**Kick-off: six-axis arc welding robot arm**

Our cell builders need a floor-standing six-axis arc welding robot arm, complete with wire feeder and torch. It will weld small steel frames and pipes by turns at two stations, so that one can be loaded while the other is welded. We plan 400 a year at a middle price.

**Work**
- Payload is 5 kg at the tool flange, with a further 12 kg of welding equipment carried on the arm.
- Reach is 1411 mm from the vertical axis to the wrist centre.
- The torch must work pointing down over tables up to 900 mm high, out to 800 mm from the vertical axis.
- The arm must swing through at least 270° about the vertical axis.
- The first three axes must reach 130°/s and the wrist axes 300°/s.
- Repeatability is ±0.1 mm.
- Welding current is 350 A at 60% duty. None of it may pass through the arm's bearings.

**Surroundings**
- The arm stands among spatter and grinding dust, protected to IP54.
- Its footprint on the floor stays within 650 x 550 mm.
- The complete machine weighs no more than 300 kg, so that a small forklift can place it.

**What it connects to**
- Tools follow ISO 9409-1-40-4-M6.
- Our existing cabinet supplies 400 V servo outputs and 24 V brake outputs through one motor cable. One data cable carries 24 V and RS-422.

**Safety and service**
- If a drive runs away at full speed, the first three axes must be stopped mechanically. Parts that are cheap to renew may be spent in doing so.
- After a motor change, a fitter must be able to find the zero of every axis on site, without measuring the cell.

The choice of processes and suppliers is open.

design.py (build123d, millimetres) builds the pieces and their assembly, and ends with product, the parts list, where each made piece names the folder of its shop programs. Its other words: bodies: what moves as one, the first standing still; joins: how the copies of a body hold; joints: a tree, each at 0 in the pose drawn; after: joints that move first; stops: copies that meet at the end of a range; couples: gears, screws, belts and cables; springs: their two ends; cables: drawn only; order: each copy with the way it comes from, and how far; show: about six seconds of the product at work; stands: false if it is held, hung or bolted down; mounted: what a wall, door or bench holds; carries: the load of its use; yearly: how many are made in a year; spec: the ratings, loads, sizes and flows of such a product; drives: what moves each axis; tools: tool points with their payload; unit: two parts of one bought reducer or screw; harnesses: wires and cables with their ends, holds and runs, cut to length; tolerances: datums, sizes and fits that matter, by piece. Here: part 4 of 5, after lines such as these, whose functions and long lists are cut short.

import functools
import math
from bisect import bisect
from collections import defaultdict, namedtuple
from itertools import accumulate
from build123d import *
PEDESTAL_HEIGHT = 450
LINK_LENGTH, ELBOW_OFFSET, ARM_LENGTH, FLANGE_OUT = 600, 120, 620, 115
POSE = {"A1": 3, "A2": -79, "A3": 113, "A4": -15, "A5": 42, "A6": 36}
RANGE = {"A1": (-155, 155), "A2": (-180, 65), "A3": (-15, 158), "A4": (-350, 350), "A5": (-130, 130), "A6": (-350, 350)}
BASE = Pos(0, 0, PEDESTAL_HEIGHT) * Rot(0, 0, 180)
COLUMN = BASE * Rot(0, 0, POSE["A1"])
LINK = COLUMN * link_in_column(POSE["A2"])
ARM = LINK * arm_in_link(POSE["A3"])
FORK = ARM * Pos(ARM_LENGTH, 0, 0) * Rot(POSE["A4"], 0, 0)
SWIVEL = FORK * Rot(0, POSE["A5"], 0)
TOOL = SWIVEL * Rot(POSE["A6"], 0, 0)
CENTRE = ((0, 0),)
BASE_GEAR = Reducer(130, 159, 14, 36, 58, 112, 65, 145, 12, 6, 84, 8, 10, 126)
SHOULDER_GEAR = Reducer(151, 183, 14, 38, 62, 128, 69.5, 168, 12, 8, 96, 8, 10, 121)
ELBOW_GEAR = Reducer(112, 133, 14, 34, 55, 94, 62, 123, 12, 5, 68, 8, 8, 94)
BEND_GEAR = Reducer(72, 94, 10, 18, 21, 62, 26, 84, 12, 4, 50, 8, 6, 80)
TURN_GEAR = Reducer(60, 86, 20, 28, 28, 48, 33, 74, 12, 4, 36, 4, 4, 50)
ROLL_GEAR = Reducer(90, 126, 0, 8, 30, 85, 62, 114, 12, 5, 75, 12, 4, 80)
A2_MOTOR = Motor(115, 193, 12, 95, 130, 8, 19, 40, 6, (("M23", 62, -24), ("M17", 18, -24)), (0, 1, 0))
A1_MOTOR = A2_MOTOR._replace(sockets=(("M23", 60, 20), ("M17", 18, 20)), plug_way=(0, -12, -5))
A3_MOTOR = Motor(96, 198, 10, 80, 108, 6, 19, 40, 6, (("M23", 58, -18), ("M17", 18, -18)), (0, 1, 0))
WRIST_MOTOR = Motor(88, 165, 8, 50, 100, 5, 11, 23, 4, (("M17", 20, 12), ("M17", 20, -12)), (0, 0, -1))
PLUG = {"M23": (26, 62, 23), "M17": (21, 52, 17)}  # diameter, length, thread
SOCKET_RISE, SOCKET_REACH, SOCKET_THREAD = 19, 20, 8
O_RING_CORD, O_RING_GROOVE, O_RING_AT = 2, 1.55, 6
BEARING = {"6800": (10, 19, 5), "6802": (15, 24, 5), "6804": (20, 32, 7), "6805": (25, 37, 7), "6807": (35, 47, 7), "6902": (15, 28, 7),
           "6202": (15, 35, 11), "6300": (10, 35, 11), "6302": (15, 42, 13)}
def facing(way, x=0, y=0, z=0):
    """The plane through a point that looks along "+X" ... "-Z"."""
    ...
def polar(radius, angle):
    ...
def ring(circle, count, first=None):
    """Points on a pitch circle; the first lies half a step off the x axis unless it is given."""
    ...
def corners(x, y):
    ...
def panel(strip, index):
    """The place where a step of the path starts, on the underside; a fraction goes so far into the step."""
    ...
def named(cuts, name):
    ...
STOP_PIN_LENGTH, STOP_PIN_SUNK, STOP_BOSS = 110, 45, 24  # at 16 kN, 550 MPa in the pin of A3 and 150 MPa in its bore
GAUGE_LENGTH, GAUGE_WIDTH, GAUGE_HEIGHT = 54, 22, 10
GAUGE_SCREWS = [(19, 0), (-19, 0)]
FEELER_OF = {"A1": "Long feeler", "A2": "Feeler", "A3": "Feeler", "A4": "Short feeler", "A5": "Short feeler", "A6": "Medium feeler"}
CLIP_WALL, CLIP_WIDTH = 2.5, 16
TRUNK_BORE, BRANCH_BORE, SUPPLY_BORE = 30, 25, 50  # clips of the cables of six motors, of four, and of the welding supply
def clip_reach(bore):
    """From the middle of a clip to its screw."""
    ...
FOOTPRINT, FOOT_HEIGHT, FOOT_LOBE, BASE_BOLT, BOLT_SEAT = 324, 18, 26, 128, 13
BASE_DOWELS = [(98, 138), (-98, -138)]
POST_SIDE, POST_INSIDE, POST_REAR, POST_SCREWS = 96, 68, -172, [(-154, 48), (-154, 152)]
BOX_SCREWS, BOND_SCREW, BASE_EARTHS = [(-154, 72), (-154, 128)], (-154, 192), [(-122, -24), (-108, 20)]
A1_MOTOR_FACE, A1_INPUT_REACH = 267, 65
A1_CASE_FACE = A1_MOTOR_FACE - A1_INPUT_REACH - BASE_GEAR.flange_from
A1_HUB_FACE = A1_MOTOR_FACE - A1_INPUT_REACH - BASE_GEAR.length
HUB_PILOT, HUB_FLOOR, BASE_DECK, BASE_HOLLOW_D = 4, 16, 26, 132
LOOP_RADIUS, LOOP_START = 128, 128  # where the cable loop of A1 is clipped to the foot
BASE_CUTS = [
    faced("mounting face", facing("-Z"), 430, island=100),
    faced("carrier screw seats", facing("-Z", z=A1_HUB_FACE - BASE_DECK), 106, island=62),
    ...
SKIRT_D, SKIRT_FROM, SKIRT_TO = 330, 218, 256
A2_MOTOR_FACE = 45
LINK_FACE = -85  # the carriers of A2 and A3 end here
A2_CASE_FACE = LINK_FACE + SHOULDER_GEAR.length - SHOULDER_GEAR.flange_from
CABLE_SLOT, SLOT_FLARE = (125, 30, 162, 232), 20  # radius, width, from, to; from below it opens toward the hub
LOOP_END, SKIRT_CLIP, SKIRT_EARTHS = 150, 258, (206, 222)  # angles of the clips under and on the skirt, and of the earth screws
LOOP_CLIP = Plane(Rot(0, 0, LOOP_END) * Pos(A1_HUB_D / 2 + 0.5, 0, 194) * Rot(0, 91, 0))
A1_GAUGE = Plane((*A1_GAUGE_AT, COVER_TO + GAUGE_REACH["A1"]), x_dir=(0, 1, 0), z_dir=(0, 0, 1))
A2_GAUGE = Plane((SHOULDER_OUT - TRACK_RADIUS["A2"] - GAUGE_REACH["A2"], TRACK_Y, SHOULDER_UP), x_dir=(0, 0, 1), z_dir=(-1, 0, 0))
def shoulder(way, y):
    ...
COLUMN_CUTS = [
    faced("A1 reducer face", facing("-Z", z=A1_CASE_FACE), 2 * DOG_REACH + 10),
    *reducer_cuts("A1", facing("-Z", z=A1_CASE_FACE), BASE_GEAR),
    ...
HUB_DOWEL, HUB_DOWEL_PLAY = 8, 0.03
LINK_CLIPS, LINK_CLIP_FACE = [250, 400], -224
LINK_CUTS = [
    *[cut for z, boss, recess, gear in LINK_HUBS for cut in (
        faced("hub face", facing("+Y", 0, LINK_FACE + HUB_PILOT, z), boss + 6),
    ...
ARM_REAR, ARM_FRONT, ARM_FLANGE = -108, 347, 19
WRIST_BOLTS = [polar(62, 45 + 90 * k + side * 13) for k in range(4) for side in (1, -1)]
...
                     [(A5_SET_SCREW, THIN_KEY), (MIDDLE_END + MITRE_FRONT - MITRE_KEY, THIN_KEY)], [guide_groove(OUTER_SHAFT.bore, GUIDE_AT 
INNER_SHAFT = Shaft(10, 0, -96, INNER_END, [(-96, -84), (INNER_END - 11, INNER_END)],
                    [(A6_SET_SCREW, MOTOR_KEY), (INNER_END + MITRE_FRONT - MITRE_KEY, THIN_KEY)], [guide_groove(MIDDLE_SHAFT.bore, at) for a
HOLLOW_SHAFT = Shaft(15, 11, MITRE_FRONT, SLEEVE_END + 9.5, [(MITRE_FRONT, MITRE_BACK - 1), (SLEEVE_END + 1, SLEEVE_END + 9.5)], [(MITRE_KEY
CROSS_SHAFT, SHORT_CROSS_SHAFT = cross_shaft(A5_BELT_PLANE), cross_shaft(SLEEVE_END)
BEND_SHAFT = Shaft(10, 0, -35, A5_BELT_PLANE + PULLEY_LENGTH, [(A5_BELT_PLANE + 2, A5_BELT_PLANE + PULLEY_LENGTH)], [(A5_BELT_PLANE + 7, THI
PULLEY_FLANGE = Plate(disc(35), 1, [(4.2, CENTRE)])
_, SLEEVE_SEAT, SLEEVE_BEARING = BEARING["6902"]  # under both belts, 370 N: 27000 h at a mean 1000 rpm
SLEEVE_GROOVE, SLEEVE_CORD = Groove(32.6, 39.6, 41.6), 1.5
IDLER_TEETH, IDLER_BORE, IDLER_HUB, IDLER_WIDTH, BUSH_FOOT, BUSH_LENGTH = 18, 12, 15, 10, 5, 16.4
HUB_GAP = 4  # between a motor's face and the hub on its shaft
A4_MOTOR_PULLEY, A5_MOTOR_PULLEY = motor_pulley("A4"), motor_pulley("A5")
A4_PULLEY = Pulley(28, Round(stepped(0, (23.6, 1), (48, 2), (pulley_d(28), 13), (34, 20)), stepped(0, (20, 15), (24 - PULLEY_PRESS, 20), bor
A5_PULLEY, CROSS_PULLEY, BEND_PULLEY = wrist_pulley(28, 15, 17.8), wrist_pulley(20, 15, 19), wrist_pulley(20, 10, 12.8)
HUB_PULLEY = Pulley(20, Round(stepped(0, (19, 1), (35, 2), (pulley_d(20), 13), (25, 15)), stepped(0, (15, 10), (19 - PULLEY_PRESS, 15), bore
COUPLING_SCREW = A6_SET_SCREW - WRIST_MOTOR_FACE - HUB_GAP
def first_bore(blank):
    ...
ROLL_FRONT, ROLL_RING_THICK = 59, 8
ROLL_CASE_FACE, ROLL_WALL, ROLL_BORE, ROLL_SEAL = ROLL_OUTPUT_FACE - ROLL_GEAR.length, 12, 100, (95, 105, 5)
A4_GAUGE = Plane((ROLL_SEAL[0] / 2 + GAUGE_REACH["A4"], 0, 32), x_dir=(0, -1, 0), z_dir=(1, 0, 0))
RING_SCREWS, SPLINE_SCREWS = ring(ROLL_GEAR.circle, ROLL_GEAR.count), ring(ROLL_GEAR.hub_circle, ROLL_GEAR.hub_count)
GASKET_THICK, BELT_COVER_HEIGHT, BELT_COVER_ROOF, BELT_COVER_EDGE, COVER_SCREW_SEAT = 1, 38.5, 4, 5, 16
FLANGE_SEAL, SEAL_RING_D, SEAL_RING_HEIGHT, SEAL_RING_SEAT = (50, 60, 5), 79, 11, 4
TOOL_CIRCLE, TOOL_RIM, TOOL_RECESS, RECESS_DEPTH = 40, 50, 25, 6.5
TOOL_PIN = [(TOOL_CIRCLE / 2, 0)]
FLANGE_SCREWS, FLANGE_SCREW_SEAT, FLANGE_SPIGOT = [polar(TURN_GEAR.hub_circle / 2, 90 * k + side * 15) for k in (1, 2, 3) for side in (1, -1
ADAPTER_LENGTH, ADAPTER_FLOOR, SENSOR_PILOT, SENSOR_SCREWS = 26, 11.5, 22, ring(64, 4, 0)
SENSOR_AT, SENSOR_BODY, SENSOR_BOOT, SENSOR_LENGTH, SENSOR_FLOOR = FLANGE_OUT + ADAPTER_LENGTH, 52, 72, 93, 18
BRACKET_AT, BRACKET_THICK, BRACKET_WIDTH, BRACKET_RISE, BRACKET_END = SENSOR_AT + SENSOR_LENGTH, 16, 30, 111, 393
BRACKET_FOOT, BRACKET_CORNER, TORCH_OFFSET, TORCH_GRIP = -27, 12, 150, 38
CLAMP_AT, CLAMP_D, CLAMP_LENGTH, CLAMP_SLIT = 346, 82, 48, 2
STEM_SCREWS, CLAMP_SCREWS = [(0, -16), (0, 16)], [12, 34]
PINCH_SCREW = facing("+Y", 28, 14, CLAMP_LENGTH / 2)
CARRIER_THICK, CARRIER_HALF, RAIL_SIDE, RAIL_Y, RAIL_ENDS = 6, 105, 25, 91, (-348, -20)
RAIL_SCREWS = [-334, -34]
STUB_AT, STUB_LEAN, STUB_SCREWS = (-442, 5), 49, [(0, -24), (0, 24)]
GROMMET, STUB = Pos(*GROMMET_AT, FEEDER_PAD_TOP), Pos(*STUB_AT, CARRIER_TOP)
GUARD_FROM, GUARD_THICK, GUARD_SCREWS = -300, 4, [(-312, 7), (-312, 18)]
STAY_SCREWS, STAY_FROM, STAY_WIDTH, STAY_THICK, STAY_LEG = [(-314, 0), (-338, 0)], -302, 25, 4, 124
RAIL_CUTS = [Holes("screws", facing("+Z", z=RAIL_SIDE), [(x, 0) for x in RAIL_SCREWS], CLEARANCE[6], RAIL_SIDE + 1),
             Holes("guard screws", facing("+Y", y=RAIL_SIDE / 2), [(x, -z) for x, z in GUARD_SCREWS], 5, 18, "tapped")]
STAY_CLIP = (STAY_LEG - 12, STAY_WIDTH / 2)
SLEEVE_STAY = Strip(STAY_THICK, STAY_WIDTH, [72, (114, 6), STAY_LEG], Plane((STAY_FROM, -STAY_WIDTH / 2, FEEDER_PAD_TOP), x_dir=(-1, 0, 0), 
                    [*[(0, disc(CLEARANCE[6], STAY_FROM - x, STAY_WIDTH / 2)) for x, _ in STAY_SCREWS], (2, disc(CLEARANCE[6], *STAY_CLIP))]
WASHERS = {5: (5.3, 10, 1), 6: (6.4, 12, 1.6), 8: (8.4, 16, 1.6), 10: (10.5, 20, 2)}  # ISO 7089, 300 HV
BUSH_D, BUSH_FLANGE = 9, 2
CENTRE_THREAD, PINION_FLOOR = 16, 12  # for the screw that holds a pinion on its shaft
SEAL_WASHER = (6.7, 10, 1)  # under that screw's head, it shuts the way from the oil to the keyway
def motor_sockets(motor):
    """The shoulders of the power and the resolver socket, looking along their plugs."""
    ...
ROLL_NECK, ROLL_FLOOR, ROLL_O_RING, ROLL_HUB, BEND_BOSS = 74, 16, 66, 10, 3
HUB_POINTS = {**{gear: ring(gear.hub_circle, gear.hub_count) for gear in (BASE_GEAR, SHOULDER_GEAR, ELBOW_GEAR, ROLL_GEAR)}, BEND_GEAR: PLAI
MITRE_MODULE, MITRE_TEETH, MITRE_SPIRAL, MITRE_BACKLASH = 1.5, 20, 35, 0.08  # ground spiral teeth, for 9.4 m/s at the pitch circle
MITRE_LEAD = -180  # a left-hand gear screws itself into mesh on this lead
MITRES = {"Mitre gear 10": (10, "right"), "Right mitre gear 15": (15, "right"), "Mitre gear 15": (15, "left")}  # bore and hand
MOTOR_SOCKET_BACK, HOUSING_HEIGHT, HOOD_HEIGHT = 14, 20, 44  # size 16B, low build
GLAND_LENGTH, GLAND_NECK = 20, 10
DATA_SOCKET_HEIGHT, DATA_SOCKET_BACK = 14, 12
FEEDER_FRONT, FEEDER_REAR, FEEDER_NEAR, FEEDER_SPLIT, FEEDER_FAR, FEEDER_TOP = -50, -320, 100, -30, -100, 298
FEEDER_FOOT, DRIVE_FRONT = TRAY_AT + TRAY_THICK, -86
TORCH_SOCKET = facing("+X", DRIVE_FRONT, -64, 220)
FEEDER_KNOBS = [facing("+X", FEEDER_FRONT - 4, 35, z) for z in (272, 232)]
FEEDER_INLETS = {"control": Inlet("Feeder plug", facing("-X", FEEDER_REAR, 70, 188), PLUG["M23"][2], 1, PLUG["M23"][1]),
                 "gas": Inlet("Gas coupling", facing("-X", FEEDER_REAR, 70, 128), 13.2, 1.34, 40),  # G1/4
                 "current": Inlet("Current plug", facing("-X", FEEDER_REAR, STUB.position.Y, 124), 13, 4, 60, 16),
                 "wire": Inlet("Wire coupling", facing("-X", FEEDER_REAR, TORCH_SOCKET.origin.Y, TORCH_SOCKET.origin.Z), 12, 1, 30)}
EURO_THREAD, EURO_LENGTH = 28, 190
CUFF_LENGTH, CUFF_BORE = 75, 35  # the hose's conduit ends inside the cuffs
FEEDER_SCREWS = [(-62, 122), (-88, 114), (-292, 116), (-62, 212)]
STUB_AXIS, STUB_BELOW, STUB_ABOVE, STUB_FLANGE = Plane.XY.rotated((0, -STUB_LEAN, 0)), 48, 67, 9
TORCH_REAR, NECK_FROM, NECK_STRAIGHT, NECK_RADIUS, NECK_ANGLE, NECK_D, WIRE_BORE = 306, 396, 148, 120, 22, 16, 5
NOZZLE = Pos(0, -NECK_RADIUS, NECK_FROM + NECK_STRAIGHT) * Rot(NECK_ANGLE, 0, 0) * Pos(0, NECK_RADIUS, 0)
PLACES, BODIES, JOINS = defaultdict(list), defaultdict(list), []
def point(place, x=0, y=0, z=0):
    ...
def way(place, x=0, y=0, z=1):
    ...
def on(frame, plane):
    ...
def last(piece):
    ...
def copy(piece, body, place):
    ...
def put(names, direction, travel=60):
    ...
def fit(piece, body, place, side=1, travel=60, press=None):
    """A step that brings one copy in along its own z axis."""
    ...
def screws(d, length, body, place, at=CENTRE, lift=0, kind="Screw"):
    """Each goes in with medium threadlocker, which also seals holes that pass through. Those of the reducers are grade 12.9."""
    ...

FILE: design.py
def from_the_side(step, side, travel):
    """The step with a second move, for what goes in under an overhang."""
    return {"put": step["put"], "path": [[step["travel"] * v for v in step["from"]], [travel * v for v in side]]}


def led_in(names, place, *moves):
    """A step of several moves, which are given from the place outward, along its axes."""
    return {"put": names, "path": [[math.hypot(*move) * v for v in way(place, *move)] for move in moves]}


def group(name, steps, direction, travel):
    return [{"group": name, "steps": steps}, put([f"@{name}"], direction, travel)]


def set_screw(body, place, z, radius):
    return screws(4, 5, body, on(place, facing("+X", radius + 5, 0, z)), kind="Set screw") | {"travel": 22}


def bearing(number, place, side, inner, outer, travel=20):
    """inner, outer: the body of each ring, and the copy that it is pressed to, or None if it floats."""
    names = [copy(f"Bearing {number} {which}", body, place) for which, (body, _) in (("inner", inner), ("outer", outer))]
    JOINS.extend([name, seat, "press"] for name, (_, seat) in zip(names, (inner, outer)) if seat)
    return put(names, way(place, z=side), travel)


def clinch_nuts(d, sheet, outside, at):
    """Pressed into the inside of the connector box."""
    return [fit(f"Clinch nut M{d}", "frame", outside * Pos(x, y, -BOX_THICK) * Rot(180, 0, 0), travel=10, press=sheet) for x, y in at]


def washers(piece, body, place, at=CENTRE, lift=0):
    return put([copy(piece, body, place * Pos(x, y, lift)) for x, y in at], way(place), 10)


def washed(d, length, body, place, at=CENTRE, lift=0, kind="Screw"):
    """Screws on hard washers."""
    return [washers(f"Washer M{d}", body, place, at, lift), screws(d, length, body, place, at, lift + WASHERS[d][2], kind)]


GAUGES = {}


def gauge(axis, body, place):
    top, moving = place * Pos(0, 0, GAUGE_HEIGHT), f"{axis} feeler"
    steps = [fit("Gauge block", body, place, travel=20), screws(4, 16, body, place, GAUGE_SCREWS, GAUGE_HEIGHT, "Button screw"), fit("Gauge spring", body, place, travel=20),
             *group(moving, [fit(FEELER_OF[axis], moving, place), put([copy("E-clip", moving, place * Pos(0, 0, GAUGE_SPRING["fitted_length"]))], way(place, -1, 0, 0), 10)], way(place), 55),
             fit("Gauge cartridge", body, top, travel=15), fit("Gauge cap", body, top * Pos(0, 0, CARTRIDGE_HEIGHT), travel=10)]
    JOINS.append([last("E-clip"), last(FEELER_OF[axis]), "snap"])
    GAUGES[axis] = body, place, last("Gauge spring"), [last("E-clip"), last("Gauge cartridge")], last(FEELER_OF[axis])
    return steps


def buffers(piece, body, owner, frame, cuts):
    return [fit(piece, body, on(frame, cut.plane), travel=10, press=owner) for cut in cuts if cut.name == "buffer peg"]


def grease_plugs(body, frame, cuts):
    return [screws(8, 8, body, on(frame, cut.plane), cut.at, -2, "Plug") for cut in cuts if cut.name == "grease plugs"]


def key(body, place, d, seat, along=0):
    """Pressed into its seat; along: the way it comes along the shaft first."""
    z, size = seat
    at = on(place, facing("-X", size.sunk - d / 2, 0, z))
    step = fit(f"Key {size.side}x{size.length}", body, at, travel=6)
    return from_the_side(step, way(place), along) if along else step


def oil_plugs(body, frame, cuts):
    return [fit("Filler plug", body, on(frame, cut.plane), travel=12) if cut.name == "A2 filler" else screws(10, 10, body, on(frame, cut.plane), lift=-1, kind="Plug")
            for cut in cuts if cut.name.endswith(("filler", "drain"))]


CLIPS = {}


def clip(name, bore, body, place, length=12, way_out=()):
    """way_out: the further moves that lead out of the drum."""
    band, screw = copy(f"Clip {bore}", body, place), screws(6, length, body, place, lift=CLIP_WALL)
    CLIPS[name] = {"by": band, "after": band, "at": point(place, -clip_reach(bore), 0, bore / 2 + CLIP_WALL), "along": way(place, 0, 1, 0)}
    if way_out:
        return [led_in([band], place, (0, 0, 6), *way_out), led_in(screw["put"], place, (0, 0, 30), *way_out)]
    return [put([band], way(place), 20), screw]


def reducer(name, gear, face, case_body, output_body, lift=0, length=None, turn=0, inside=()):
    """The unit goes into its pilot, and is screwed down."""
    place = face * Pos(0, 0, -gear.flange_from)
    steps = [put([copy(f"{name} case", case_body, place), copy(f"{name} output", output_body, place * Rot(0, 0, turn)), *inside], way(face), 70),
             fit(f"{name} O-ring", case_body, place * Pos(0, 0, O_RING_AT), -1, 12)]
    return [*group(name, steps, way(face), 70), screws(gear.screw, length, case_body, face, ring(gear.circle, gear.count), gear.flange_to - gear.flange_from + lift)]


MOTORS = {"A1": (A1_MOTOR, "column", COLUMN * Pos(0, 0, A1_MOTOR_FACE) * Rot(0, 0, 180)),
          "A2": (A2_MOTOR, "column", on(COLUMN, shoulder("+Y", A2_MOTOR_FACE)) * Rot(0, 0, 90)),
          "A3": (A3_MOTOR, "arm", on(ARM, elbow("+Y", A3_MOTOR_FACE)) * Rot(0, 0, 90)),
          **{axis: (WRIST_MOTOR, "arm", on(ARM, facing("-X", WRIST_MOTOR_FACE - SLIDE_THICK * (axis in BELT_AT), y)) * Rot(0, 0, 90)) for axis, y in WRIST_MOTOR_AT.items()}}
DRIVEN_BY, PLUGS = {}, {}


def motor(axis, stator, rotor, hub=None, turn=0):
    """The motor, with the pinion on its shaft, and its screws."""
    size, body, place = MOTORS[axis]
    DRIVEN_BY[axis] = [copy(stator, body, place), copy(rotor, f"{axis} rotor", place * Rot(0, 0, turn))]
    steps = [put(DRIVEN_BY[axis], way(place), 110)]
    if hub:
        floor = place * Rot(180, 0, 0) * Pos(0, 0, size.shaft_length + PINION_FLOOR)
        steps += [fit(hub, f"{axis} rotor", place, -1), fit("Seal washer", f"{axis} rotor", floor), screws(6, 25, f"{axis} rotor", floor, lift=SEAL_WASHER[2]) | {"travel": 70}]
    fixing = size.screw, {8: 25, 6: 20, 5: 16}[size.screw], body, place, ring(size.circle, 4), size.flange
    return [*group(f"{axis} motor", steps, way(place), 110), screws(*fixing)] if hub else [*steps, *washed(*fixing)]


def belt_motor(axis):
    """Built on its slide, put into the slack belt, drawn out until the belt sounds right, and screwed down."""
    place, side, rotor = MOTORS[axis][2], math.copysign(1, WRIST_MOTOR_AT[axis]), f"{axis} rotor"
    slide = place * Rot(180, 0, 0)
    seat, journal = slide * Pos(0, 0, HUB_GAP), slide * Pos(0, 0, slide_blank(axis).outside[-1][1] - BEARING["6805"][2])
    steps = [fit(f"{axis} motor slide", "arm", slide), bearing("6805", journal, 1, (rotor, f"{axis} motor pulley-1"), ("arm", f"{axis} motor slide-1")),
             fit(f"{axis} motor pulley", rotor, seat, travel=70), *motor(axis, "Wrist motor", "Wrist rotor"),
             set_screw(rotor, seat, A4_MOTOR_PULLEY.screw_at, WRIST_MOTOR.shaft / 2)]
    return [{"group": f"{axis} motor", "steps": steps}, {"put": [f"@{axis} motor"], "path": [[SLIDE_IN * v for v in way(ARM, 0, -side, 0)], [110 * v for v in way(place)]]},
            *washed(6, 30, "arm", on(ARM, facing("+Y" if side > 0 else "-Y", ARM_REAR - PLATE_THICK / 2, side * PLATE_HALF)), kind="Button screw"),
            *washed(5, 20, "arm", place, [at[::-1] for at in SLIDE_SCREWS])]


def motor_plugs(axis):
    size, body, place = MOTORS[axis]
    steps = []
    for use, (kind, _, _), plane in zip(("power", "resolver"), size.sockets, motor_sockets(size)):
        moves = [[(SOCKET_THREAD + 2) * v for v in way(on(place, plane))], [50 * v for v in way(place, 1, 0, 0)]]
        piece, poles = (f"Motor plug {kind}", 6) if use == "power" else ("Resolver plug", 8)
        step = fit(piece, body, on(place, plane), travel=SOCKET_THREAD + 2)
        steps.append({"put": step["put"], "path": moves} if size == WRIST_MOTOR else step)
        PLUGS[f"{axis} {use}"] = {"on": DRIVEN_BY[axis][0], "drawn": last(piece), "by": f"{kind} {poles}", "keyed": f"{use} insert, sleeve marked {axis}",
                                  "at": point(on(place, plane), z=PLUG[kind][1]), "out": way(on(place, plane))}
    return steps


def meshing(gear, place):
    """Turns place about its axis until a mitre gear there meshes with the given one."""
    angle = lambda a, b: math.degrees(math.atan2(*way(a.inverse() * b)[1::-1]))
    return place * Rot(0, 0, (angle(gear, place) + angle(place, gear) - 180 / MITRE_TEETH) % (360 / MITRE_TEETH))


def mitre(piece, body, place):
    bore = MITRES[piece][0]
    return [fit(f"Shim {bore}", body, place * Pos(0, 0, MITRE_BACK - MITRE_SHIM), -1, 20), key(body, place, bore, (MITRE_KEY, THIN_KEY)),
            fit(piece, body, place, -1, 20), set_screw(body, place, MITRE_SCREW, bore / 2 - FLAT_DEPTH)]


def pulley(piece, size, body, place):
    return [fit(piece, body, place, travel=70), set_screw(body, place, size.screw_at, first_bore(size.blank) / 2 - FLAT_DEPTH)]


def side_belt(axis, piece, at):
    """The slack belt slides on to the open ends of both pulleys; flange and idler follow."""
    body = f"{axis} cross shaft"
    place, end = CROSS[body][0], CROSS[body][1] * Pos(0, 0, at + PULLEY_LENGTH - 1)
    return [fit(piece, "fork", place * Pos(0, 0, at + CROSS_PULLEY.screw_at), travel=40), fit("Pulley flange", body, end, travel=30),
            screws(4, 8, body, end, lift=PULLEY_FLANGE.thickness, kind="Button screw"), *idler(axis, at - SLEEVE_END)]


def idler(axis, lift=0):
    place = on(FORK, facing("-Y", y=BELT_FACE)) * Pos(*IDLERS[axis], lift)
    seat, screw = place * Pos(0, 0, BUSH_FOOT), place * Pos(IDLER_THROW, 0)
    steps = [fit("Idler spacer", "fork", screw * Pos(0, 0, -lift))] if lift else []
    steps += [fit("Idler bush", "fork", place), put([copy("Idler hub", "fork", seat), copy("Idler wheel", f"{axis} idler", seat)], way(place))]
    JOINS.append([last("Idler hub"), last("Idler bush"), "press"])
    return [*steps, screws(4, 25 + lift, "fork", screw, lift=BUSH_LENGTH, kind="Button screw")]


UP = [0, 0, 1]
LONG_SHAFTS = on(ARM, Plane(origin=(0, 0, 0), x_dir=(0, 0, 1), z_dir=(1, 0, 0)))
A5_APEX, A6_APEX = (LONG_SHAFTS * Pos(0, 0, ARM_LENGTH + x) * Rot(180, 0, 0) for x in (A5_CROSS, A6_CROSS))
A6_INPUT = on(SWIVEL, facing("+X"))
BEND_AXIS = on(FORK, facing("-Y")) * Rot(0, 0, 90)
CROSS = {body: (on(FORK, facing("-Y", x)), meshing(mate, on(FORK, facing("-Y", x)) * Rot(0, 0, 90)))
         for body, x, mate in (("A5 cross shaft", A5_CROSS, A5_APEX), ("A6 cross shaft", A6_CROSS, A6_APEX), ("A6 hollow shaft", 0, A6_INPUT))}


def pedestal():
    foot, top = Pos(0, 0, FLOOR_THICK), BASE * Pos(0, 0, -TOP_THICK)
    JOINS.extend(["Pedestal tube-1", plate, "weld"] for plate in ("Pedestal foot-1", "Pedestal top-1"))  # MAG fillets all round
    return [fit("Floor plate", "frame", Pos()),
            *[put([copy(piece, "frame", Pos(x, y, z)) for x, y in ANCHORS], UP) for piece, z in (("Anchor stud", 52), ("Washer", FLOOR_THICK), ("Nut", FLOOR_THICK + 3))],
            *group("pedestal", [fit("Pedestal foot", "frame", foot), fit("Pedestal tube", "frame", foot * foot), fit("Pedestal top", "frame", top)], UP, 60),
            *[fit("Pull dowel", "frame", Pos(x, y, 2 * FLOOR_THICK), press="Floor plate-1") for x, y in PEDESTAL_DOWELS],
            put([copy("Washer", "frame", Pos(x, y, 2 * FLOOR_THICK)) for x, y in PEDESTAL_SCREWS], UP),
            screws(16, 40, "frame", foot, PEDESTAL_SCREWS, FLOOR_THICK + 3),
            *[fit("Dowel 10x30", "frame", BASE * Pos(x, y, -13), press="Pedestal top-1") for x, y in BASE_DOWELS]]


def column():
    seal = lambda axis: fit("Motor seal", "column", MOTORS[axis][2] * Pos(0, 0, -14), press="Column-1")
    return [fit("Column", "column", COLUMN), seal("A1"), seal("A2"), *oil_plugs("column", COLUMN, COLUMN_CUTS),
            *reducer("A1 reducer", BASE_GEAR, on(COLUMN, facing("-Z", z=A1_CASE_FACE)), "column", "frame", length=35, turn=POSE["A1"]),
            *reducer("A2 reducer", SHOULDER_GEAR, on(COLUMN, shoulder("-Y", A2_CASE_FACE)), "column", "link arm", length=40, turn=-90 - POSE["A2"]),
            *[screws(6, 12, "column", on(COLUMN, cut.plane), cut.at, kind="Button screw") for cut in COLUMN_CUTS if cut.name == "lug screws"],
            *buffers("Buffer", "column", "Column-1", COLUMN, COLUMN_CUTS), *earth_screws("column", COLUMN, COLUMN_CUTS, "column earth", "column bond"),
            *gauge("A1", "column", on(COLUMN, A1_GAUGE)), *gauge("A2", "column", on(COLUMN, A2_GAUGE))]


EARTHS = {}


def earth_screw(name, body, place, length=8):
    """On a face that is kept bare of paint; each takes one ring."""
    steps = [fit("Earth lock washer", body, place, travel=10), screws(5, length, body, place, lift=1, kind="Earth screw")]
    EARTHS[name] = {"on": steps[1]["put"][0], "by": "ring M5", "at": point(place), "row": way(place)}
    return steps


def earth_screws(body, frame, cuts, *names, length=12):
    holes = named(cuts, "earth screws")
    return [step for name, at in zip(names, holes.at) for step in earth_screw(name, body, on(frame, holes.plane) * Pos(*at), length)]


def base():
    return [fit("Base frame", "frame", BASE), *buffers("A1 buffer", "frame", "Base frame-1", BASE, BASE_CUTS), *earth_screws("frame", BASE, BASE_CUTS, "earth", "base bond", length=8),
            *oil_plugs("frame", BASE, BASE_CUTS), fit("Drain O-ring", "frame", BASE * Pos(0, 0, A1_HUB_FACE - O_RING_GROOVE + O_RING_CORD / 2), travel=10),
            *washed(8, 12, "frame", on(BASE, facing("-Y", y=-POST_SIDE)), [BOND_SCREW], kind="Earth screw"),  # for the cell's 16 mm2 bonding conductor
            *group("column", column(), UP, 120),
            screws(10, 45, "frame", on(BASE, facing("-Z", z=A1_HUB_FACE)), HUB_POINTS[BASE_GEAR], BASE_DECK)]


BOARD = on(BASE, facing("+Y", BOARD_AT[0], STANDOFF + BOX_FAR - BOX_THICK, BOARD_AT[1]))
DATA_PLACES = [on(BASE, facing("+Y", x, LID_OUTSIDE, z)) for x, z in DATA_SOCKETS]
GLAND = on(BASE, facing("-X", BOX_FRONT_AT - BOX_THICK, *GLAND_AT))
WALL = on(BASE, facing("-Y", y=BOX_FAR))


def near_side(y, points):
    """A place that looks along +y, and (x, z) points on it."""
    return on(BASE, facing("+Y", y=y)), [(x, -z) for x, z in points]

def connector_box():
    JOINS.extend([f"Box {a}-1", f"Box {b}-1", "weld"] for a, b in (("shell", "wall"), ("front", "wall"), ("front", "shell")))  # TIG, tight along every seam
    steps = [fit("Box wall", "frame", WALL), fit("Clinch nut M5", "frame", WALL * Pos(*BOX_EARTH, BOX_THICK), travel=10, press="Box wall-1"),
             *[put([copy(piece, "frame", BASE)], way(BOARD), 210) for piece in ("Box shell", "Box front")],
             *[step for name, s in BOX_SOCKETS.items() for step in clinch_nuts(s.screw, "Box shell-1", BASE * SOCKETS[name], s.screws)],
             *[fit("Standoff", "frame", BOARD * Pos(x, y, -STANDOFF), -1, press="Box wall-1") for x, y in BOARD_HOLES],
             fit("Converter board", "frame", BOARD, travel=210), screws(3, 8, "frame", BOARD, BOARD_HOLES, BOARD_THICK),
             *earth_screw("box", "frame", on(BASE, facing("+Y", BOX_EARTH[0], BOX_FAR, BOX_EARTH[1]))),
             *[fit("Box pillar", "frame", WALL * Pos(x, z, -PILLAR_LENGTH), -1, 210) for x, z in BOX_PILLARS],
             washers("Earth lock washer", "frame", WALL, BOX_PILLARS, BOX_THICK), screws(5, 12, "frame", WALL, BOX_PILLARS, BOX_THICK + 1),
             from_the_side(fit("Cable gland", "frame", GLAND, travel=14), way(BOARD), 120),
             fit("Gland nut", "frame", GLAND * Rot(180, 0, 0) * Pos(0, 0, BOX_THICK), travel=12),
             *[step for name, s in BOX_SOCKETS.items() for step in (fit(name, "frame", BASE * SOCKETS[name]), screws(s.screw, 8, "frame", BASE * SOCKETS[name], s.screws, 4))]]
    return [*group("connector box", steps, way(BASE, -1, 0, 0), 80),
            screws(6, 12, "frame", WALL, BOX_SCREWS, BOX_THICK, "Button screw"), screws(6, 12, "frame", *near_side(BOX_NEAR, BOX_SCREWS), kind="Button screw")]


def box_lid():
    """The serrated washers at both ends of the pillars bond it to the box."""
    JOINS.append(["Lid gasket-1", "Box lid-1", "glue"])
    steps = [fit("Box lid", "frame", on(BASE, facing("-Y", y=LID_OUTSIDE))), fit("Lid gasket", "frame", on(BASE, facing("-Y", y=LID_INSIDE))),
             *[step for place in DATA_PLACES for step in (
                 *clinch_nuts(3, "Box lid-1", place, DATA_SOCKET_SCREWS), fit("Data socket", "frame", place), screws(3, 8, "frame", place, DATA_SOCKET_SCREWS, 3))]]
    pillars = near_side(LID_OUTSIDE, BOX_PILLARS)
    return [*group("box lid", steps, way(BOARD), 40), washers("Earth lock washer", "frame", *pillars), screws(5, 12, "frame", *pillars, 1)]


def base_covers():
    front = on(BASE, named(BASE_CUTS, "cover screw").plane)
    return [fit("Cover spacer", "frame", front * Pos(0, 0, -COVER_SPACER - 0.1), travel=20),
            put([copy("Far cover", "frame", BASE)], way(BASE, 0.15, -1, 0), 200),
            screws(6, 12, "frame", WALL, POST_SCREWS, BOX_THICK + COVER_THICK, "Button screw"),
            put([copy("Base cover", "frame", BASE)], way(BASE, 0.15, 1, 0), 200),
            screws(6, 16, "frame", *near_side(LID_OUTSIDE + COVER_THICK, POST_SCREWS), kind="Button screw"),
            fit("Cover washer", "frame", front * Pos(0, 0, 2 * COVER_THICK)), screws(6, 20, "frame", front, lift=2 * COVER_THICK + 2, kind="Button screw")]


def cabinet_plugs():
    return [from_the_side(fit("Motor hood", "frame", BASE * MOTOR_SOCKET, travel=24), way(BASE, -1, 0, 1), 90),
            *[fit(piece, "frame", place * Pos(0, 0, DATA_SOCKET_HEIGHT)) for piece, place in zip(("Data plug", "Socket cap"), DATA_PLACES)]]


def harness_clips():
    """Each is bent round the harness once that is laid, with the drum still open."""
    trunk, branch = clip_reach(TRUNK_BORE), clip_reach(BRANCH_BORE)
    return [*clip("foot", TRUNK_BORE, "frame", BASE * Rot(0, 0, LOOP_START) * Pos(LOOP_RADIUS - trunk, 0, FOOT_HEIGHT) * Rot(0, 0, 180), way_out=[(0, 0, 40), (-110, 70, 0)]),
            *clip("under", TRUNK_BORE, "column", on(COLUMN, LOOP_CLIP), way_out=[(70, 0, 0), (0, -150, 40)]),
            *clip("skirt", BRANCH_BORE, "column", COLUMN * Rot(0, 0, SKIRT_CLIP) * Pos(CABLE_SLOT[0] + branch, 0, SKIRT_TO)),
            *[step for name, z in zip(("lower", "upper"), LINK_CLIPS) for step in clip(name, BRANCH_BORE, "link arm", on(LINK, facing("-Y", branch, LINK_CLIP_FACE, z)))],
            *clip("elbow", BRANCH_BORE, "arm", on(ARM, facing("-Z", *ARM_CLIP)) * Pos(branch, 0))]


def hub_dowel(axis, gear, z):
    return fit("Diamond pin", "link arm", on(LINK, facing("-Y", gear.hub_circle / 2, LINK_FACE + HUB_DOWEL, z)), travel=20, press=f"{axis} reducer output-1")


def hub_screws(gear, length, z):
    """The washers keep the casting at 220 MPa under full preload; the joint slips at 1.8 times the drive's peak torque."""
    return washed(gear.hub_screw, length, "link arm", on(LINK, facing("-Y", 0, LINK_FACE, z)), HUB_POINTS[gear], HUB_FLOOR)


def link_arm():
    return [hub_dowel("A2", SHOULDER_GEAR, 0), put([copy("Link arm", "link arm", LINK)], way(LINK, 0, -1, 0)), *hub_screws(SHOULDER_GEAR, 35, 0),
            *buffers("Buffer", "link arm", "Link arm-1", LINK, LINK_CUTS), *earth_screws("link arm", LINK, LINK_CUTS, "link earth", "link bond")]


def swivel():
    face, support = on(SWIVEL, facing("+X", A6_CASE_FACE)), SWIVEL_FAR + SWIVEL_SEAL[2]
    seal_ring, flange = face * Pos(0, 0, TURN_GEAR.flange_to - TURN_GEAR.flange_from), on(TOOL, facing("+X", FLANGE_OUT - FLANGE_THICK))
    shaft = [fit("A6 wave generator", "A6 input", A6_INPUT), fit("Notch collar", "A6 input", A6_INPUT, -1, 70, "A6 wave generator-1"),
             fit("Bearing retainer", "swivel", A6_INPUT, -1, 70),
             *[bearing("6202", A6_INPUT * Pos(0, 0, A6_BEARING_AT + z), -1, ("A6 input", "A6 wave generator-1"), ("swivel", "Swivel housing-1"), 55) for z in (BEARING["6202"][2], 0)],
             fit("Gear spacer", "A6 input", A6_INPUT * Pos(0, 0, MITRE_BACK), -1, 30), *mitre("Right mitre gear 15", "A6 input", A6_INPUT)]
    *unit, unit_screws = reducer("A6 reducer", TURN_GEAR, face, "swivel", "flange", SEAL_RING_SEAT, 20, POSE["A6"])
    return [fit("Swivel housing", "swivel", SWIVEL), *grease_plugs("swivel", SWIVEL, SWIVEL_CUTS),
            *group("A6 input", shaft, way(face), 90), *unit, fit("Seal ring", "swivel", seal_ring), unit_screws,
            fit("Flange seal", "swivel", seal_ring * Pos(0, 0, SEAL_RING_HEIGHT - FLANGE_SEAL[2]), press="Seal ring-1"),
            fit("Tool flange", "flange", flange), screws(4, 16, "flange", flange, FLANGE_SCREWS, FLANGE_SCREW_SEAT),
            *reducer("A5 reducer", BEND_GEAR, on(SWIVEL, facing("+Y", y=A5_CASE_FACE)), "swivel", "fork", length=16, turn=-POSE["A5"],
                     inside=[copy("A5 wave generator", "A5 input", BEND_AXIS * Rot(180, 0, 0) * Pos(0, 0, CHEEK_NEAR - BEND_GEAR.length))]),
            bearing("6807", on(SWIVEL, facing("+Y", y=support)), -1, ("fork", "Bearing sleeve-3"), ("swivel", "Swivel housing-1")),
            fit("Swivel seal", "swivel", on(SWIVEL, facing("-Y", y=support)), travel=20, press="Swivel housing-1")]


def cartridge(body, shaft):
    """A cross shaft with its mitre gear, in two sealed bearings in a sleeve; these and an O-ring part the grease from the belts."""
    place, turned_place = CROSS[body]
    sleeve, spindle = fit("Bearing sleeve", "fork", place), fit(shaft, body, turned_place, travel=80)
    rings = [bearing("6902", place * Pos(0, 0, z), side, (body, last(shaft)), ("fork", last("Bearing sleeve"))) for z, side in ((MITRE_BACK, -1), (SLEEVE_END - SLEEVE_BEARING, 1))]
    seal = fit("Sleeve O-ring", "fork", place * Pos(0, 0, (SLEEVE_GROOVE.start + SLEEVE_GROOVE.end) / 2), -1, 20)
    return [{"group": body, "steps": [sleeve, seal, rings[0], spindle, rings[1] | {"travel": 45}, *mitre("Mitre gear 15", body, turned_place)]},
            led_in([f"@{body}"], place, (0, 0, 5), (0, 0, 55)) | {"lead": MITRE_LEAD, "at": point(place)}, screws(4, 10, "fork", place, SLEEVE_SCREWS, SLEEVE_END)]


def roll_drive():
    """The reducer is screwed to the fork by its flange; the roll housing is then screwed to its circular spline from behind."""
    unit, rear, housing = on(FORK, facing("-X", FORK_REAR)), way(FORK, -1, 0, 0), on(ARM, facing("+X", ARM_FRONT))
    spline, front = on(ARM, facing("-X", ARM_LENGTH + FORK_REAR)), housing * Pos(0, 0, ROLL_FRONT)
    generator = LONG_SHAFTS * Pos(0, 0, ARM_LENGTH + FORK_REAR) * Rot(180, 0, 0)
    drive = [put([copy("A4 reducer case", "arm", spline), copy("A4 reducer output", "fork", unit), copy("A4 wave generator", "A4 shaft", generator)], rear),
             fit("A4 reducer O-ring", "fork", unit * Pos(0, 0, O_RING_GROOVE - O_RING_CORD / 2), -1, 10), fit("Roll sleeve", "fork", unit, travel=70, press="A4 reducer output-1"),
             fit("Outer shaft", "A4 shaft", LONG_SHAFTS, -1, press="A4 wave generator-1"),
             set_screw("A4 shaft", generator, ROLL_GEAR.length + ROLL_HUB / 2, OUTER_SHAFT.d / 2 - FLAT_DEPTH)]
    shell = [fit("Roll housing", "arm", housing), fit("Roll ring", "arm", front), screws(5, 20, "arm", front, RING_SCREWS, ROLL_RING_THICK),
             fit("Roll seal", "arm", front * Pos(0, 0, ROLL_RING_THICK - ROLL_SEAL[2]), press="Roll ring-1")]
    return [*group("A4 reducer", drive, rear, 560), screws(5, 20, "fork", unit, ROLL_SCREWS, ROLL_GEAR.flange_to),
            *group("roll housing", shell, rear, 560), screws(4, 20, "arm", spline, SPLINE_SCREWS, ROLL_GEAR.length + ROLL_WALL), *gauge("A4", "arm", on(housing, A4_GAUGE))]


def bend_spindle(hub):
    """Hub pulley, bearing and bend shaft are pressed together on the bench, and slide in as one."""
    wheel, lock = pulley("Hub pulley", HUB_PULLEY, "A6 hollow shaft", hub * Pos(0, 0, SLEEVE_END))
    rings = bearing("6800", hub * Pos(0, 0, A5_BELT_PLANE - BEARING["6800"][2]), 1, ("A5 input", "Bend shaft-1"), ("A6 hollow shaft", "Hub pulley-1"))
    return [*group("bend spindle", [wheel, rings, fit("Bend shaft", "A5 input", BEND_AXIS, -1)], way(BEND_AXIS), 120), lock]


def wrist():
    far, cheek = on(FORK, facing("-Y", y=BELT_FACE)), on(FORK, facing("+Y", y=CHEEK_SCREW_SEAT))
    steps = [fit("Fork", "fork", FORK), *grease_plugs("fork", FORK, FORK_CUTS)]
    for piece, size, body, apex, number, gear in (("Inner shaft", INNER_SHAFT, "A6 rotor", A6_APEX, "6300", "Mitre gear 10"),
                                                  ("Middle shaft", MIDDLE_SHAFT, "A5 shaft", A5_APEX, "6302", "Right mitre gear 15")):
        rings = [fit(f"Guide ring {groove.d + 2 * GUIDE_WALL}", body, LONG_SHAFTS * Pos(0, 0, groove.start + 0.1), -1, groove.end - size.start) for groove in size.grooves[::-1]]
        JOINS.extend([step["put"][0], f"{piece}-1", "snap"] for step in rings)
        steps += group(piece, [fit(piece, body, LONG_SHAFTS), bearing(number, apex * Pos(0, 0, MITRE_BACK), -1, (body, f"{piece}-1"), ("fork", "Fork-1"), 30),
                               *mitre(gear, body, apex), *rings], way(FORK, -1, 0, 0), 620)
    steps += [screws(4, 40, "fork", on(FORK, BEARING_STOP)), fit("Support ring", "fork", A5_APEX * Pos(0, 0, MITRE_BACK + BEARING["6302"][2]), travel=560), *roll_drive(),
              *[fit("Throat buffer", "fork", on(FORK, plane), travel=12, press="Fork-1") for plane in THROAT_BUFFERS], *group("swivel", swivel(), way(FORK, 1, 0, 0), 110),
              *cartridge("A5 cross shaft", "Cross shaft"), *cartridge("A6 cross shaft", "Short cross shaft"), *cartridge("A6 hollow shaft", "Hollow shaft"),
              put([copy("Fitted screw", "fork", cheek * Pos(*at)) for at in FITTED_SCREWS], way(cheek), 30), screws(6, 16, "fork", cheek, PLAIN_SCREWS)]
    a5, a6, hub = (place for _, place in CROSS.values())
    inner, outer = Pos(0, 0, SLEEVE_END), Pos(0, 0, A5_BELT_PLANE)
    keyed = lambda body, place, shaft: key(body, place, shaft.d, shaft.keys[-1])
    return [*steps, keyed("A6 hollow shaft", hub, HOLLOW_SHAFT), *bend_spindle(hub),
            keyed("A6 cross shaft", a6, SHORT_CROSS_SHAFT), *pulley("Cross pulley", CROSS_PULLEY, "A6 cross shaft", a6 * inner), *side_belt("A6", "Belt 300", SLEEVE_END),
            fit("Spacer", "A5 cross shaft", a5), keyed("A5 cross shaft", a5, CROSS_SHAFT), *pulley("Cross pulley", CROSS_PULLEY, "A5 cross shaft", a5 * outer),
            keyed("A5 input", BEND_AXIS, BEND_SHAFT), *pulley("Bend pulley", BEND_PULLEY, "A5 input", BEND_AXIS * outer), *side_belt("A5", "Belt 410", A5_BELT_PLANE),
            fit("Cover gasket", "fork", far), fit("Belt cover", "fork", far * Pos(0, 0, GASKET_THICK)), screws(4, 25, "fork", far, COVER_SCREWS, GASKET_THICK + COVER_SCREW_SEAT),
            *gauge("A5", "fork", on(FORK, A5_GAUGE)), *gauge("A6", "swivel", on(SWIVEL, A6_GAUGE))]


def arm():
    back = lambda x: LONG_SHAFTS * Pos(0, 0, x) * Rot(180, 0, 0)
    plate, coupling = on(ARM, facing("-X", ARM_REAR)), LONG_SHAFTS * Pos(0, 0, WRIST_MOTOR_FACE + HUB_GAP)
    nose, a5_at = on(ARM, facing("-X", ARM_FRONT)), BULKHEAD[0] - A4_PULLEY.blank.outside[-1][1]
    keyed = lambda body, shaft: key(body, LONG_SHAFTS, shaft.d, shaft.keys[0], -70)
    belt = lambda axis: fit("Belt 320", "arm", on(ARM, facing("+X", BELT_AT[axis], min(WRIST_MOTOR_AT[axis], 0))), -1, 70)
    return [fit("Arm", "arm", ARM), fit("Motor seal", "arm", MOTORS["A3"][2] * Pos(0, 0, -14), press="Arm-1"), *oil_plugs("arm", ARM, ARM_CUTS),
            *reducer("A3 reducer", ELBOW_GEAR, on(ARM, elbow("-Y", A3_CASE_FACE)), "arm", "link arm", length=30, turn=POSE["A3"] - 90), hub_dowel("A3", ELBOW_GEAR, LINK_LENGTH),
            fit("Stop pin", "arm", on(ARM, STOP_PIN_SEAT.offset(-STOP_PIN_SUNK)), press="Arm-1"), *gauge("A3", "arm", on(ARM, A3_GAUGE)),
            *earth_screws("arm", ARM, ARM_CUTS, "arm earth"),
            *group("wrist", wrist(), way(ARM, 1, 0, 0), 460),
            *[from_the_side(screws(6, 30, "arm", nose, [at], ARM_FLANGE) | {"travel": 31}, way(nose, *at, 0), 30) for at in WRIST_BOLTS],
            bearing("6804", LONG_SHAFTS * Pos(0, 0, BULKHEAD[0]), -1, ("A4 shaft", "Outer shaft-1"), ("arm", None), 70),
            keyed("A4 shaft", OUTER_SHAFT), *pulley("A4 pulley", A4_PULLEY, "A4 shaft", back(BULKHEAD[0])), belt("A4"),
            bearing("6802", back(a5_at + 5), 1, ("A5 shaft", "Middle shaft-1"), ("A4 shaft", "A4 pulley-1"), 50),
            keyed("A5 shaft", MIDDLE_SHAFT), *pulley("A5 pulley", A5_PULLEY, "A5 shaft", back(a5_at)), belt("A5"),
            keyed("A6 rotor", INNER_SHAFT), fit("Coupling", "A6 rotor", coupling, -1), set_screw("A6 rotor", coupling, COUPLING_SCREW, INNER_SHAFT.d / 2 - FLAT_DEPTH),
            screws(8, 8, "arm", on(ARM, named(ARM_CUTS, "key holes").plane), named(ARM_CUTS, "key holes").at, -2, "Plug"),
            fit("Motor plate", "arm", plate), screws(5, 16, "arm", plate, PLATE_SCREWS, PLATE_THICK - 5.5), *belt_motor("A4"), *belt_motor("A5"),
            *[fit("Window plug", "arm", ARM * Pos(x, y, WINDOW_SEAT), travel=30, press="Arm-1") for x, y in BELT_WINDOWS],
            *motor("A6", "Wrist motor", "Wrist rotor", turn=180), *motor("A3", "A3 motor", "A3 rotor", "A3 pinion")]


def feeder():
    """Plastic rails, and a bush on each screw, insulate it from the arm."""
    plate, tray = ARM * Pos(0, 0, FEEDER_PAD_TOP), [(x, side * RAIL_Y) for x in RAIL_SCREWS for side in (1, -1)]
    under, stay = plate * Rot(180, 0, 0), ARM * panel(SLEEVE_STAY, 2) * Pos(*STAY_CLIP)
    carrier = [fit("Feeder plate", "arm", plate), fit("Sleeve stay", "arm", ARM, -1), screws(6, 12, "arm", under, STAY_SCREWS, STAY_THICK, "Button screw"),
               fit("Grommet", "arm", ARM * GROMMET, travel=15), put([copy("Current terminal", "arm", ARM * STUB)], way(on(ARM * STUB, STUB_AXIS)), 90),
               *washed(5, 16, "arm", ARM * STUB * Rot(180, 0, 0), STUB_SCREWS, CARRIER_THICK)]
    guard = named(RAIL_CUTS, "guard screws")
    unit, socket = [copy(piece, "arm", ARM) for piece in ("Feeder case", "Feeder tray")], on(ARM, TORCH_SOCKET)
    return [*group("feeder carrier", carrier, way(ARM), 140), screws(8, 16, "arm", plate, FEEDER_PADS, CARRIER_THICK),
            *[fit("Feeder rail", "arm", plate * Pos(0, side * RAIL_Y, CARRIER_THICK)) for side in (1, -1)], put(unit, way(ARM)),
            washers("Insulating bush", "arm", ARM, tray, FEEDER_FOOT), *washed(6, 40, "arm", ARM, tray, FEEDER_FOOT + BUSH_FLANGE),
            screws(5, 8, "arm", on(ARM, facing("+Y", y=FEEDER_NEAR)), [(x, -z) for x, z in FEEDER_SCREWS], kind="Button screw"),
            *[fit("Feeder knob", "arm", on(ARM, plane), press="Feeder case-1") for plane in FEEDER_KNOBS],
            *[fit(inlet.piece, "arm", on(ARM, inlet.plane), travel=20) for inlet in FEEDER_INLETS.values()],
            put([copy("Torch plug", "arm", socket), copy("Plug cuff", "arm", socket * Pos(0, 0, EURO_LENGTH))], way(socket)),
            *clip("stay", SUPPLY_BORE, "arm", stay * Rot(180, 0, -90), 16), fit("Lock nut", "arm", stay * Pos(0, 0, STAY_THICK), travel=15),
            put([copy("Guard", "arm", ARM)], way(ARM, 0, 1, 0)), screws(5, 20, "arm", on(PLACES["Feeder rail"][0], guard.plane), guard.at, GUARD_THICK, "Button screw")]


TORCH = on(TOOL, facing("+X", z=TORCH_OFFSET))

def torch():
    at, clamp = lambda x: on(TOOL, facing("+X", x)), TORCH * Pos(0, 0, CLAMP_AT)
    JOINS.append(["Torch clamp-1", "Torch body-1", "clamp"])
    return [fit("Dowel 6x12", "flange", at(FLANGE_OUT - 6) * Pos(*TOOL_PIN[0]), press="Tool flange-1"),
            fit("Adapter", "flange", at(FLANGE_OUT)), *washed(6, 20, "flange", at(FLANGE_OUT), ring(TOOL_CIRCLE, 4), ADAPTER_FLOOR),
            put([copy(f"Sensor {part}", "flange", at(SENSOR_AT)) for part in ("body", "boot", "stem")], way(TORCH)),
            screws(5, 30, "flange", at(SENSOR_AT), SENSOR_SCREWS, SENSOR_FLOOR),
            put([copy("Torch bracket", "flange", on(TOOL, facing("-Y", y=BRACKET_WIDTH / 2)))], way(TORCH)), screws(6, 25, "flange", at(BRACKET_AT), STEM_SCREWS, BRACKET_THICK),
            fit("Torch clamp", "flange", clamp), screws(6, 25, "flange", on(TOOL, facing("-Z", CLAMP_AT, 0, BRACKET_RISE)), [(x, 0) for x in CLAMP_SCREWS], BRACKET_THICK),
            put([copy("Torch body", "flange", TORCH), copy("Torch cuff", "flange", TORCH * Pos(0, 0, TORCH_REAR - CUFF_LENGTH))], way(TORCH, z=-1)),
            screws(6, 25, "flange", on(clamp, PINCH_SCREW)),
            put([copy("Torch neck", "flange", TORCH), copy("Torch nozzle", "flange", TORCH * NOZZLE)], way(TORCH))]


ORDER = [*pedestal(), *group("base", base(), UP, 60),
         *[from_the_side(screws(12, 30, "frame", BASE, [at], BOLT_SEAT) | {"travel": 70}, way(BASE, *at, 0), 120) for at in corners(BASE_BOLT, BASE_BOLT)], *connector_box(),
         *motor("A1", "A1 motor", "Main rotor", "A1 pinion"), *motor("A2", "A2 motor", "Main rotor", "A2 pinion"), *link_arm(),
         *group("arm", arm(), way(ARM, 0, 1, 0), 80), *hub_screws(ELBOW_GEAR, 30, LINK_LENGTH),
         *[step for axis in MOTORS for step in motor_plugs(axis)], *harness_clips(), *box_lid(), *base_covers(), *cabinet_plugs(), *feeder(), *torch()]


# ---------------------------------------------------------------- wiring
# From the cabinet, through the motor socket: six inverter outputs of 400 V (A1 and A2 5 A, A3 3 A, A4 to A6 1.3 A), each on its power cable
# with earth, and six brake outputs (24 V, 0.6 A). The cabinet's stop circuit cuts inverters and brakes, which close without current.
# Through the data socket: 24 V, 0.5 A, fused on the converter board, which excites and reads each resolver by its own cable, and RS-422.
# The fourth pair of that cable reads the motor's thermal protector; the cabinet stops when one opens.
# From the power source, through the supply sleeve: 42 V, 4 A for the feeder, 24 V for the collision sensor, gas, the wire from its drum,
# and the welding current: 350 A at 60% duty, which is 270 A without end.
# The two leading earth contacts of the motor socket go to the base and to the box; the screens are earthed in the brass gland and in the plugs.
# A 6 mm2 conductor bonds base to column, column to link arm and link arm to arm, so no fault or stray welding current has to cross a bearing.
WELDING_AMPS, EARTH_CONTACT = 270, 38
MOTOR_AMPS = {"A1": 5, "A2": 5, "A3": 3, **dict.fromkeys(WRIST_MOTOR_AT, 1.3)}
BONDS = [("base bond", "column earth"), ("column bond", "link earth"), ("link bond", "arm earth")]
SIGNAL_COLOURS = ("white", "brown", "green", "yellow", "grey", "pink", "blue", "red")


def led(frame, *points):
    return [point(frame, *p) for p in points]


def around(frame, *points):
    """Points given as (angle, radius, height)."""
    return [point(frame, *polar(radius, angle), z) for angle, radius, z in points]


def braided(*via):
    return {"via": list(via), "cover": "braid"}


def to_motor(*via):
    """A motor's cable and its brake's share a sleeve."""
    return {"via": list(via), **({"cover": "sleeve"} if via[-1].endswith("power") else {})}


def breakout(frame, at, along):
    return {"at": point(frame, *at), "along": way(frame, *along)}


def outlet(owner, by, place, z=0, side=1, **words):
    return {"on": owner, "by": by, "at": point(place, z=z), "out": way(place, z=side), **words}


def earth_end(name, frame, *out):
    return {name: EARTHS[name] | {"out": way(frame, *out)}}


def on_floor(x, y, height, *heading):
    """Where a line goes on to the cabinet or the power source."""
    return {"by": "open", "at": point(BASE, x, y, height - PEDESTAL_HEIGHT), "out": way(BASE, *heading, 0)}


def power_cables(axis, first_pin):
    """The brake has a cable of its own, which keeps the motor's thin enough for the loop of A1."""
    amps, ends = MOTOR_AMPS[axis], {"from": "motor socket", "to": f"{axis} power"}
    pins = [(f"{axis}_U", "black", amps), (f"{axis}_V", "brown", amps), ("PE", "green-yellow", 0), (f"{axis}_BRAKE", "red", 0.6), ("BRAKE_0V", "blue", 0.6), (f"{axis}_W", "grey", amps)]
    u, v, earth, *brake, w = [[net, str(first_pin + k), str(k + 1), colour, load] for k, (net, colour, load) in enumerate(pins)]
    return [{"kind": "4x0.75 screened robot cable", "d": 6.9, **ends, "cores": [u, v, w, earth]}, {"kind": "2x0.25 robot cable", "d": 4.2, **ends, "cores": brake}]


def resolver_cable(axis):
    return {"kind": "8x0.14 screened twisted-pair robot cable", "d": 5.4, "from": f"{axis} input", "to": f"{axis} resolver",
            "cores": [[net, str(pin), str(pin), colour, 0.05] for pin, (net, colour) in enumerate(zip(resolver_nets(axis), SIGNAL_COLOURS), 1)]}


ROBOT_HARNESS = {
    "name": "Robot", "after": last("Resolver plug"),
    "ends": {"motor socket": outlet("Motor socket-1", "screw", BASE * MOTOR_SOCKET, -MOTOR_SOCKET_BACK, -1, pins={
                 str(6 * row + pin + 1): point(BASE * MOTOR_SOCKET, 4.6 * (pin - 2.5), 11 * (row - 2.5), -MOTOR_SOCKET_BACK) for row in range(6) for pin in range(6)}),
             "first earth": outlet("Motor socket-1", "screw", BASE * MOTOR_SOCKET * Pos(0, -EARTH_CONTACT), -MOTOR_SOCKET_BACK, -1),
             **earth_end("earth", BASE, 0, 1, 0), **earth_end("base bond", BASE, -0.2, 1, 0),
             **earth_end("column earth", COLUMN, 0.2, 1, 0.5), **earth_end("column bond", COLUMN, 1, -0.3, 0.4),
             **earth_end("link earth", LINK, -0.4, 0, -1), **earth_end("link bond", LINK, -0.4, 0, 1), **earth_end("arm earth", ARM, 0.4, 1, 0),
             **{f"{axis} input": {"board": "Converter board-1", "ref": f"J{k}", "keyed": f"sleeve marked {axis}"} for k, axis in enumerate(RANGE, 1)}, **PLUGS},
    "holds": {**{name: hold for name, hold in CLIPS.items() if name != "stay"},
              "gland": {"by": "Cable gland-1", "at": point(GLAND, z=(GLAND_LENGTH - GLAND_NECK) / 2), "along": way(GLAND, z=-1)},
              "arm": breakout(ARM, (-20, 96, -60), (-1, 0, 0))},
    "runs": [["motor socket", 135, "gland"], ["first earth", 135, "gland"], ["gland", 115, "earth"],
             *[[f"{axis} input", length, "gland"] for axis, length in zip(RANGE, (150, 135, 130, 165, 155, 150))],
             ["gland", 142, "foot"], braided("foot", 600, *around(BASE, (88, 130, 40), (52, 128, 54), (21, 122, 90), (9, 114, 132), (28, 102, 182), (66, 98, 207), (108, 98, 218)), "under"),
             to_motor("under", 350, *led(COLUMN, (-120, -44, 262), (-122, 14, 300), (-112, 92, 312)), "A1 power"),
             to_motor("under", 360, *led(COLUMN, (-122, -20, 258), (-122, 30, 288), (-104, 96, 345)), "A1 resolver"),
             to_motor("under", 555, *led(COLUMN, (-124, -40, 262), (-132, 30, 296), (-70, 146, 284), (30, 176, 305)), "A2 power"),
             to_motor("under", 535, *led(COLUMN, (-130, -12, 256), (-132, 70, 280), (-74, 156, 278), (40, 208, 305)), "A2 resolver"),
             braided("under", 235, *around(COLUMN, (200, 118, 234), (228, 127, 262)), "skirt"),
             ["base bond", 90, "foot"], ["under", 150, *around(COLUMN, (172, 124, 244), (186, 146, 266)), "column earth"],
             ["column bond", 82, *around(COLUMN, (240, 136, 264)), "skirt"], ["lower", 65, "link earth"], ["link bond", 65, "upper"], ["elbow", 66, "arm earth"],
             braided("skirt", 565, *led(COLUMN, (50, -160, 280), (125, -225, 305), (180, -250, 380), (185, -248, 480)), "lower"),
             braided("lower", 151, "upper"), braided("upper", 535, *led(LINK, (5, -250, 510), (60, -250, 615), (140, -155, 625)), "elbow"),
             braided("elbow", 235, *led(ARM, (125, 50, -66), (60, 86, -58)), "arm"),
             to_motor("arm", 260, *led(ARM, (-90, 115, -78), (-128, 145, -130)), "A3 power"), to_motor("arm", 280, *led(ARM, (-85, 125, -74), (-124, 175, -128)), "A3 resolver"),
             *[to_motor("arm", length, *led(ARM, (-112, 48 + WRIST_MOTOR_AT[axis] / 2, -76)), f"{axis} {use}")
               for axis, lengths in (("A4", (285, 260)), ("A5", (180, 180)), ("A6", (220, 205))) for use, length in zip(("power", "resolver"), lengths)]],
    "wires": [["PE", "first earth.1", "earth.1", "2.5 mm2 green-yellow"], *[["PE", f"{a}.1", f"{b}.1", "6 mm2 green-yellow flex"] for a, b in BONDS]],
    "cables": [cable for k, axis in enumerate(RANGE) for cable in (*power_cables(axis, 6 * k + 1), resolver_cable(axis))]}
BOX_BOND = {
    "name": "Box bond", "after": last("Resolver plug"),
    "ends": {"socket": outlet("Motor socket-1", "screw", BASE * MOTOR_SOCKET * Pos(0, EARTH_CONTACT), -MOTOR_SOCKET_BACK, -1),
             **earth_end("box", BASE, 1, 0, -0.2)},
    "runs": [["socket", 150, "box"]], "wires": [["PE", "socket.1", "box.1", "2.5 mm2 green-yellow"]]}


# The lid's two sockets are alike and share only the ground pin, so a plug in the wrong one meets empty pins.
LID_PINS = {net: pin for pin, net in enumerate(dict.fromkeys(DATA_NETS + PROBE_NETS), 1)}


def lid_harness(name, ref, socket, nets):
    return {"name": name, "after": last("Resolver plug"),
            "ends": {"board": {"board": "Converter board-1", "ref": ref}, "socket": outlet(f"Data socket-{socket + 1}", "solder", DATA_PLACES[socket], -DATA_SOCKET_BACK, -1, pitch=2.4, row=UP)},
            "runs": [{"via": ["board", 235, "socket"], "cover": "twisted"}],
            "wires": [[net, f"board.{pin}", f"socket.{LID_PINS[net]}", f"AWG26 {colour}", 0.5 if net in ("+24V", "GND") else 0.05] for pin, (net, colour) in enumerate(zip(nets, SIGNAL_COLOURS), 1)]}


# The current runs in three fine-stranded cores, which take the wrist's twist; gas, wire liner and the sensor's cores lie between them.
# The length that the wrist draws at the ends of its travel lies in a bow toward the motor side
TORCH_LINES = [{"kind": "black PTFE hose 8x6 for the gas", "d": 8}, {"kind": "black PTFE hose 8x5 for the wire liner", "d": 8}, {"kind": "2x0.25 robot cable", "d": 4.2, "amps": 0.1}]
TORCH_HOSE = {
    "name": "Torch hose",
    "ends": {"feeder": outlet("Torch plug-1", "lead", on(ARM, TORCH_SOCKET), EURO_LENGTH), "torch": outlet("Torch body-1", "lead", TORCH, TORCH_REAR, -1)},
    "runs": [{"via": ["feeder", 1525, *led(ARM, (225, -25, 200), (295, 70, 235), (350, 180, 275), (405, 295, 310), (465, 410, 335), (575, 455, 320), (635, 350, 280),
                                           (630, 220, 225), (665, 105, 155), (735, 5, 85), (825, -75, 15)), "torch"], "cover": "conduit 25"}],
    "wires": [["WELD", f"feeder.{core}", f"torch.{core}", "16 mm2 black silicone flex", WELDING_AMPS / 3] for core in (1, 2, 3)],
    "cables": [{**line, "from": "feeder", "to": "torch"} for line in TORCH_LINES]}
SUPPLY_LINES = {"control": {"kind": "flexible control cable", "d": 9, "amps": 4}, "gas": {"kind": "black PU hose 8x5", "d": 8},
                "wire": {"kind": "black PTFE hose 13x7 for the welding wire", "d": 13}}
SUPPLY_ENDS = {line: outlet("Feeder case-1", by, on(ARM, inlet.plane), inlet.length, drawn=f"{inlet.piece}-1", fitted_in_place=True)
               for (line, inlet), by in zip(FEEDER_INLETS.items(), ("M23", "fitting", "lead", "fitting"))}
WELDING_CABLE = "95 mm2 black silicone flex"
# The cloth sleeve hangs from the stay to the floor, where its loose coil pays out what the arm draws.
SUPPLY_SLEEVE, LANDING = f"sleeve {SUPPLY_BORE}", (-990, -420, 26)
SUPPLY = {
    "name": "Welding supply", "after": "Torch plug-1",
    "ends": {**{line: SUPPLY_ENDS[line] for line in SUPPLY_LINES},
             "current": outlet("Current terminal-1", "lead", on(ARM * STUB, STUB_AXIS), -STUB_BELOW, -1), "floor": on_floor(*LANDING, 0.9, 0.45)},
    "holds": {"grommet": {"by": "Grommet-1", **breakout(ARM * GROMMET, (0, 0, CARRIER_THICK / 2), (0, 0, -1))}, "stay": CLIPS["stay"]},
    "runs": [*[[line, length, "grommet"] for line, length in zip(SUPPLY_LINES, (200, 170, 190))], {"via": ["grommet", 150, "stay"], "cover": "sleeve"}, ["current", 125, "stay"],
             {"via": ["stay", 2080, *led(BASE, (-7, -50, 1050), (-140, -110, 690), (-370, -205, 225), (-660, -300, -200)), "floor"], "cover": SUPPLY_SLEEVE}],
    "wires": [["WELD", "current.1", "floor.1", WELDING_CABLE, WELDING_AMPS]],
    "cables": [{**cable, "from": line, "to": "floor"} for line, cable in SUPPLY_LINES.items()]}
COIL = Spline((-1000, -425), (-1110, -510), (-1165, -640), (-1150, -780), (-1060, -870), (-910, -880), (-745, -785), (-640, -640), (-625, -490), (-680, -330), (-800, -260),
              (-950, -300), (-1090, -400), (-1205, -580), (-1215, -780), (-1110, -920))
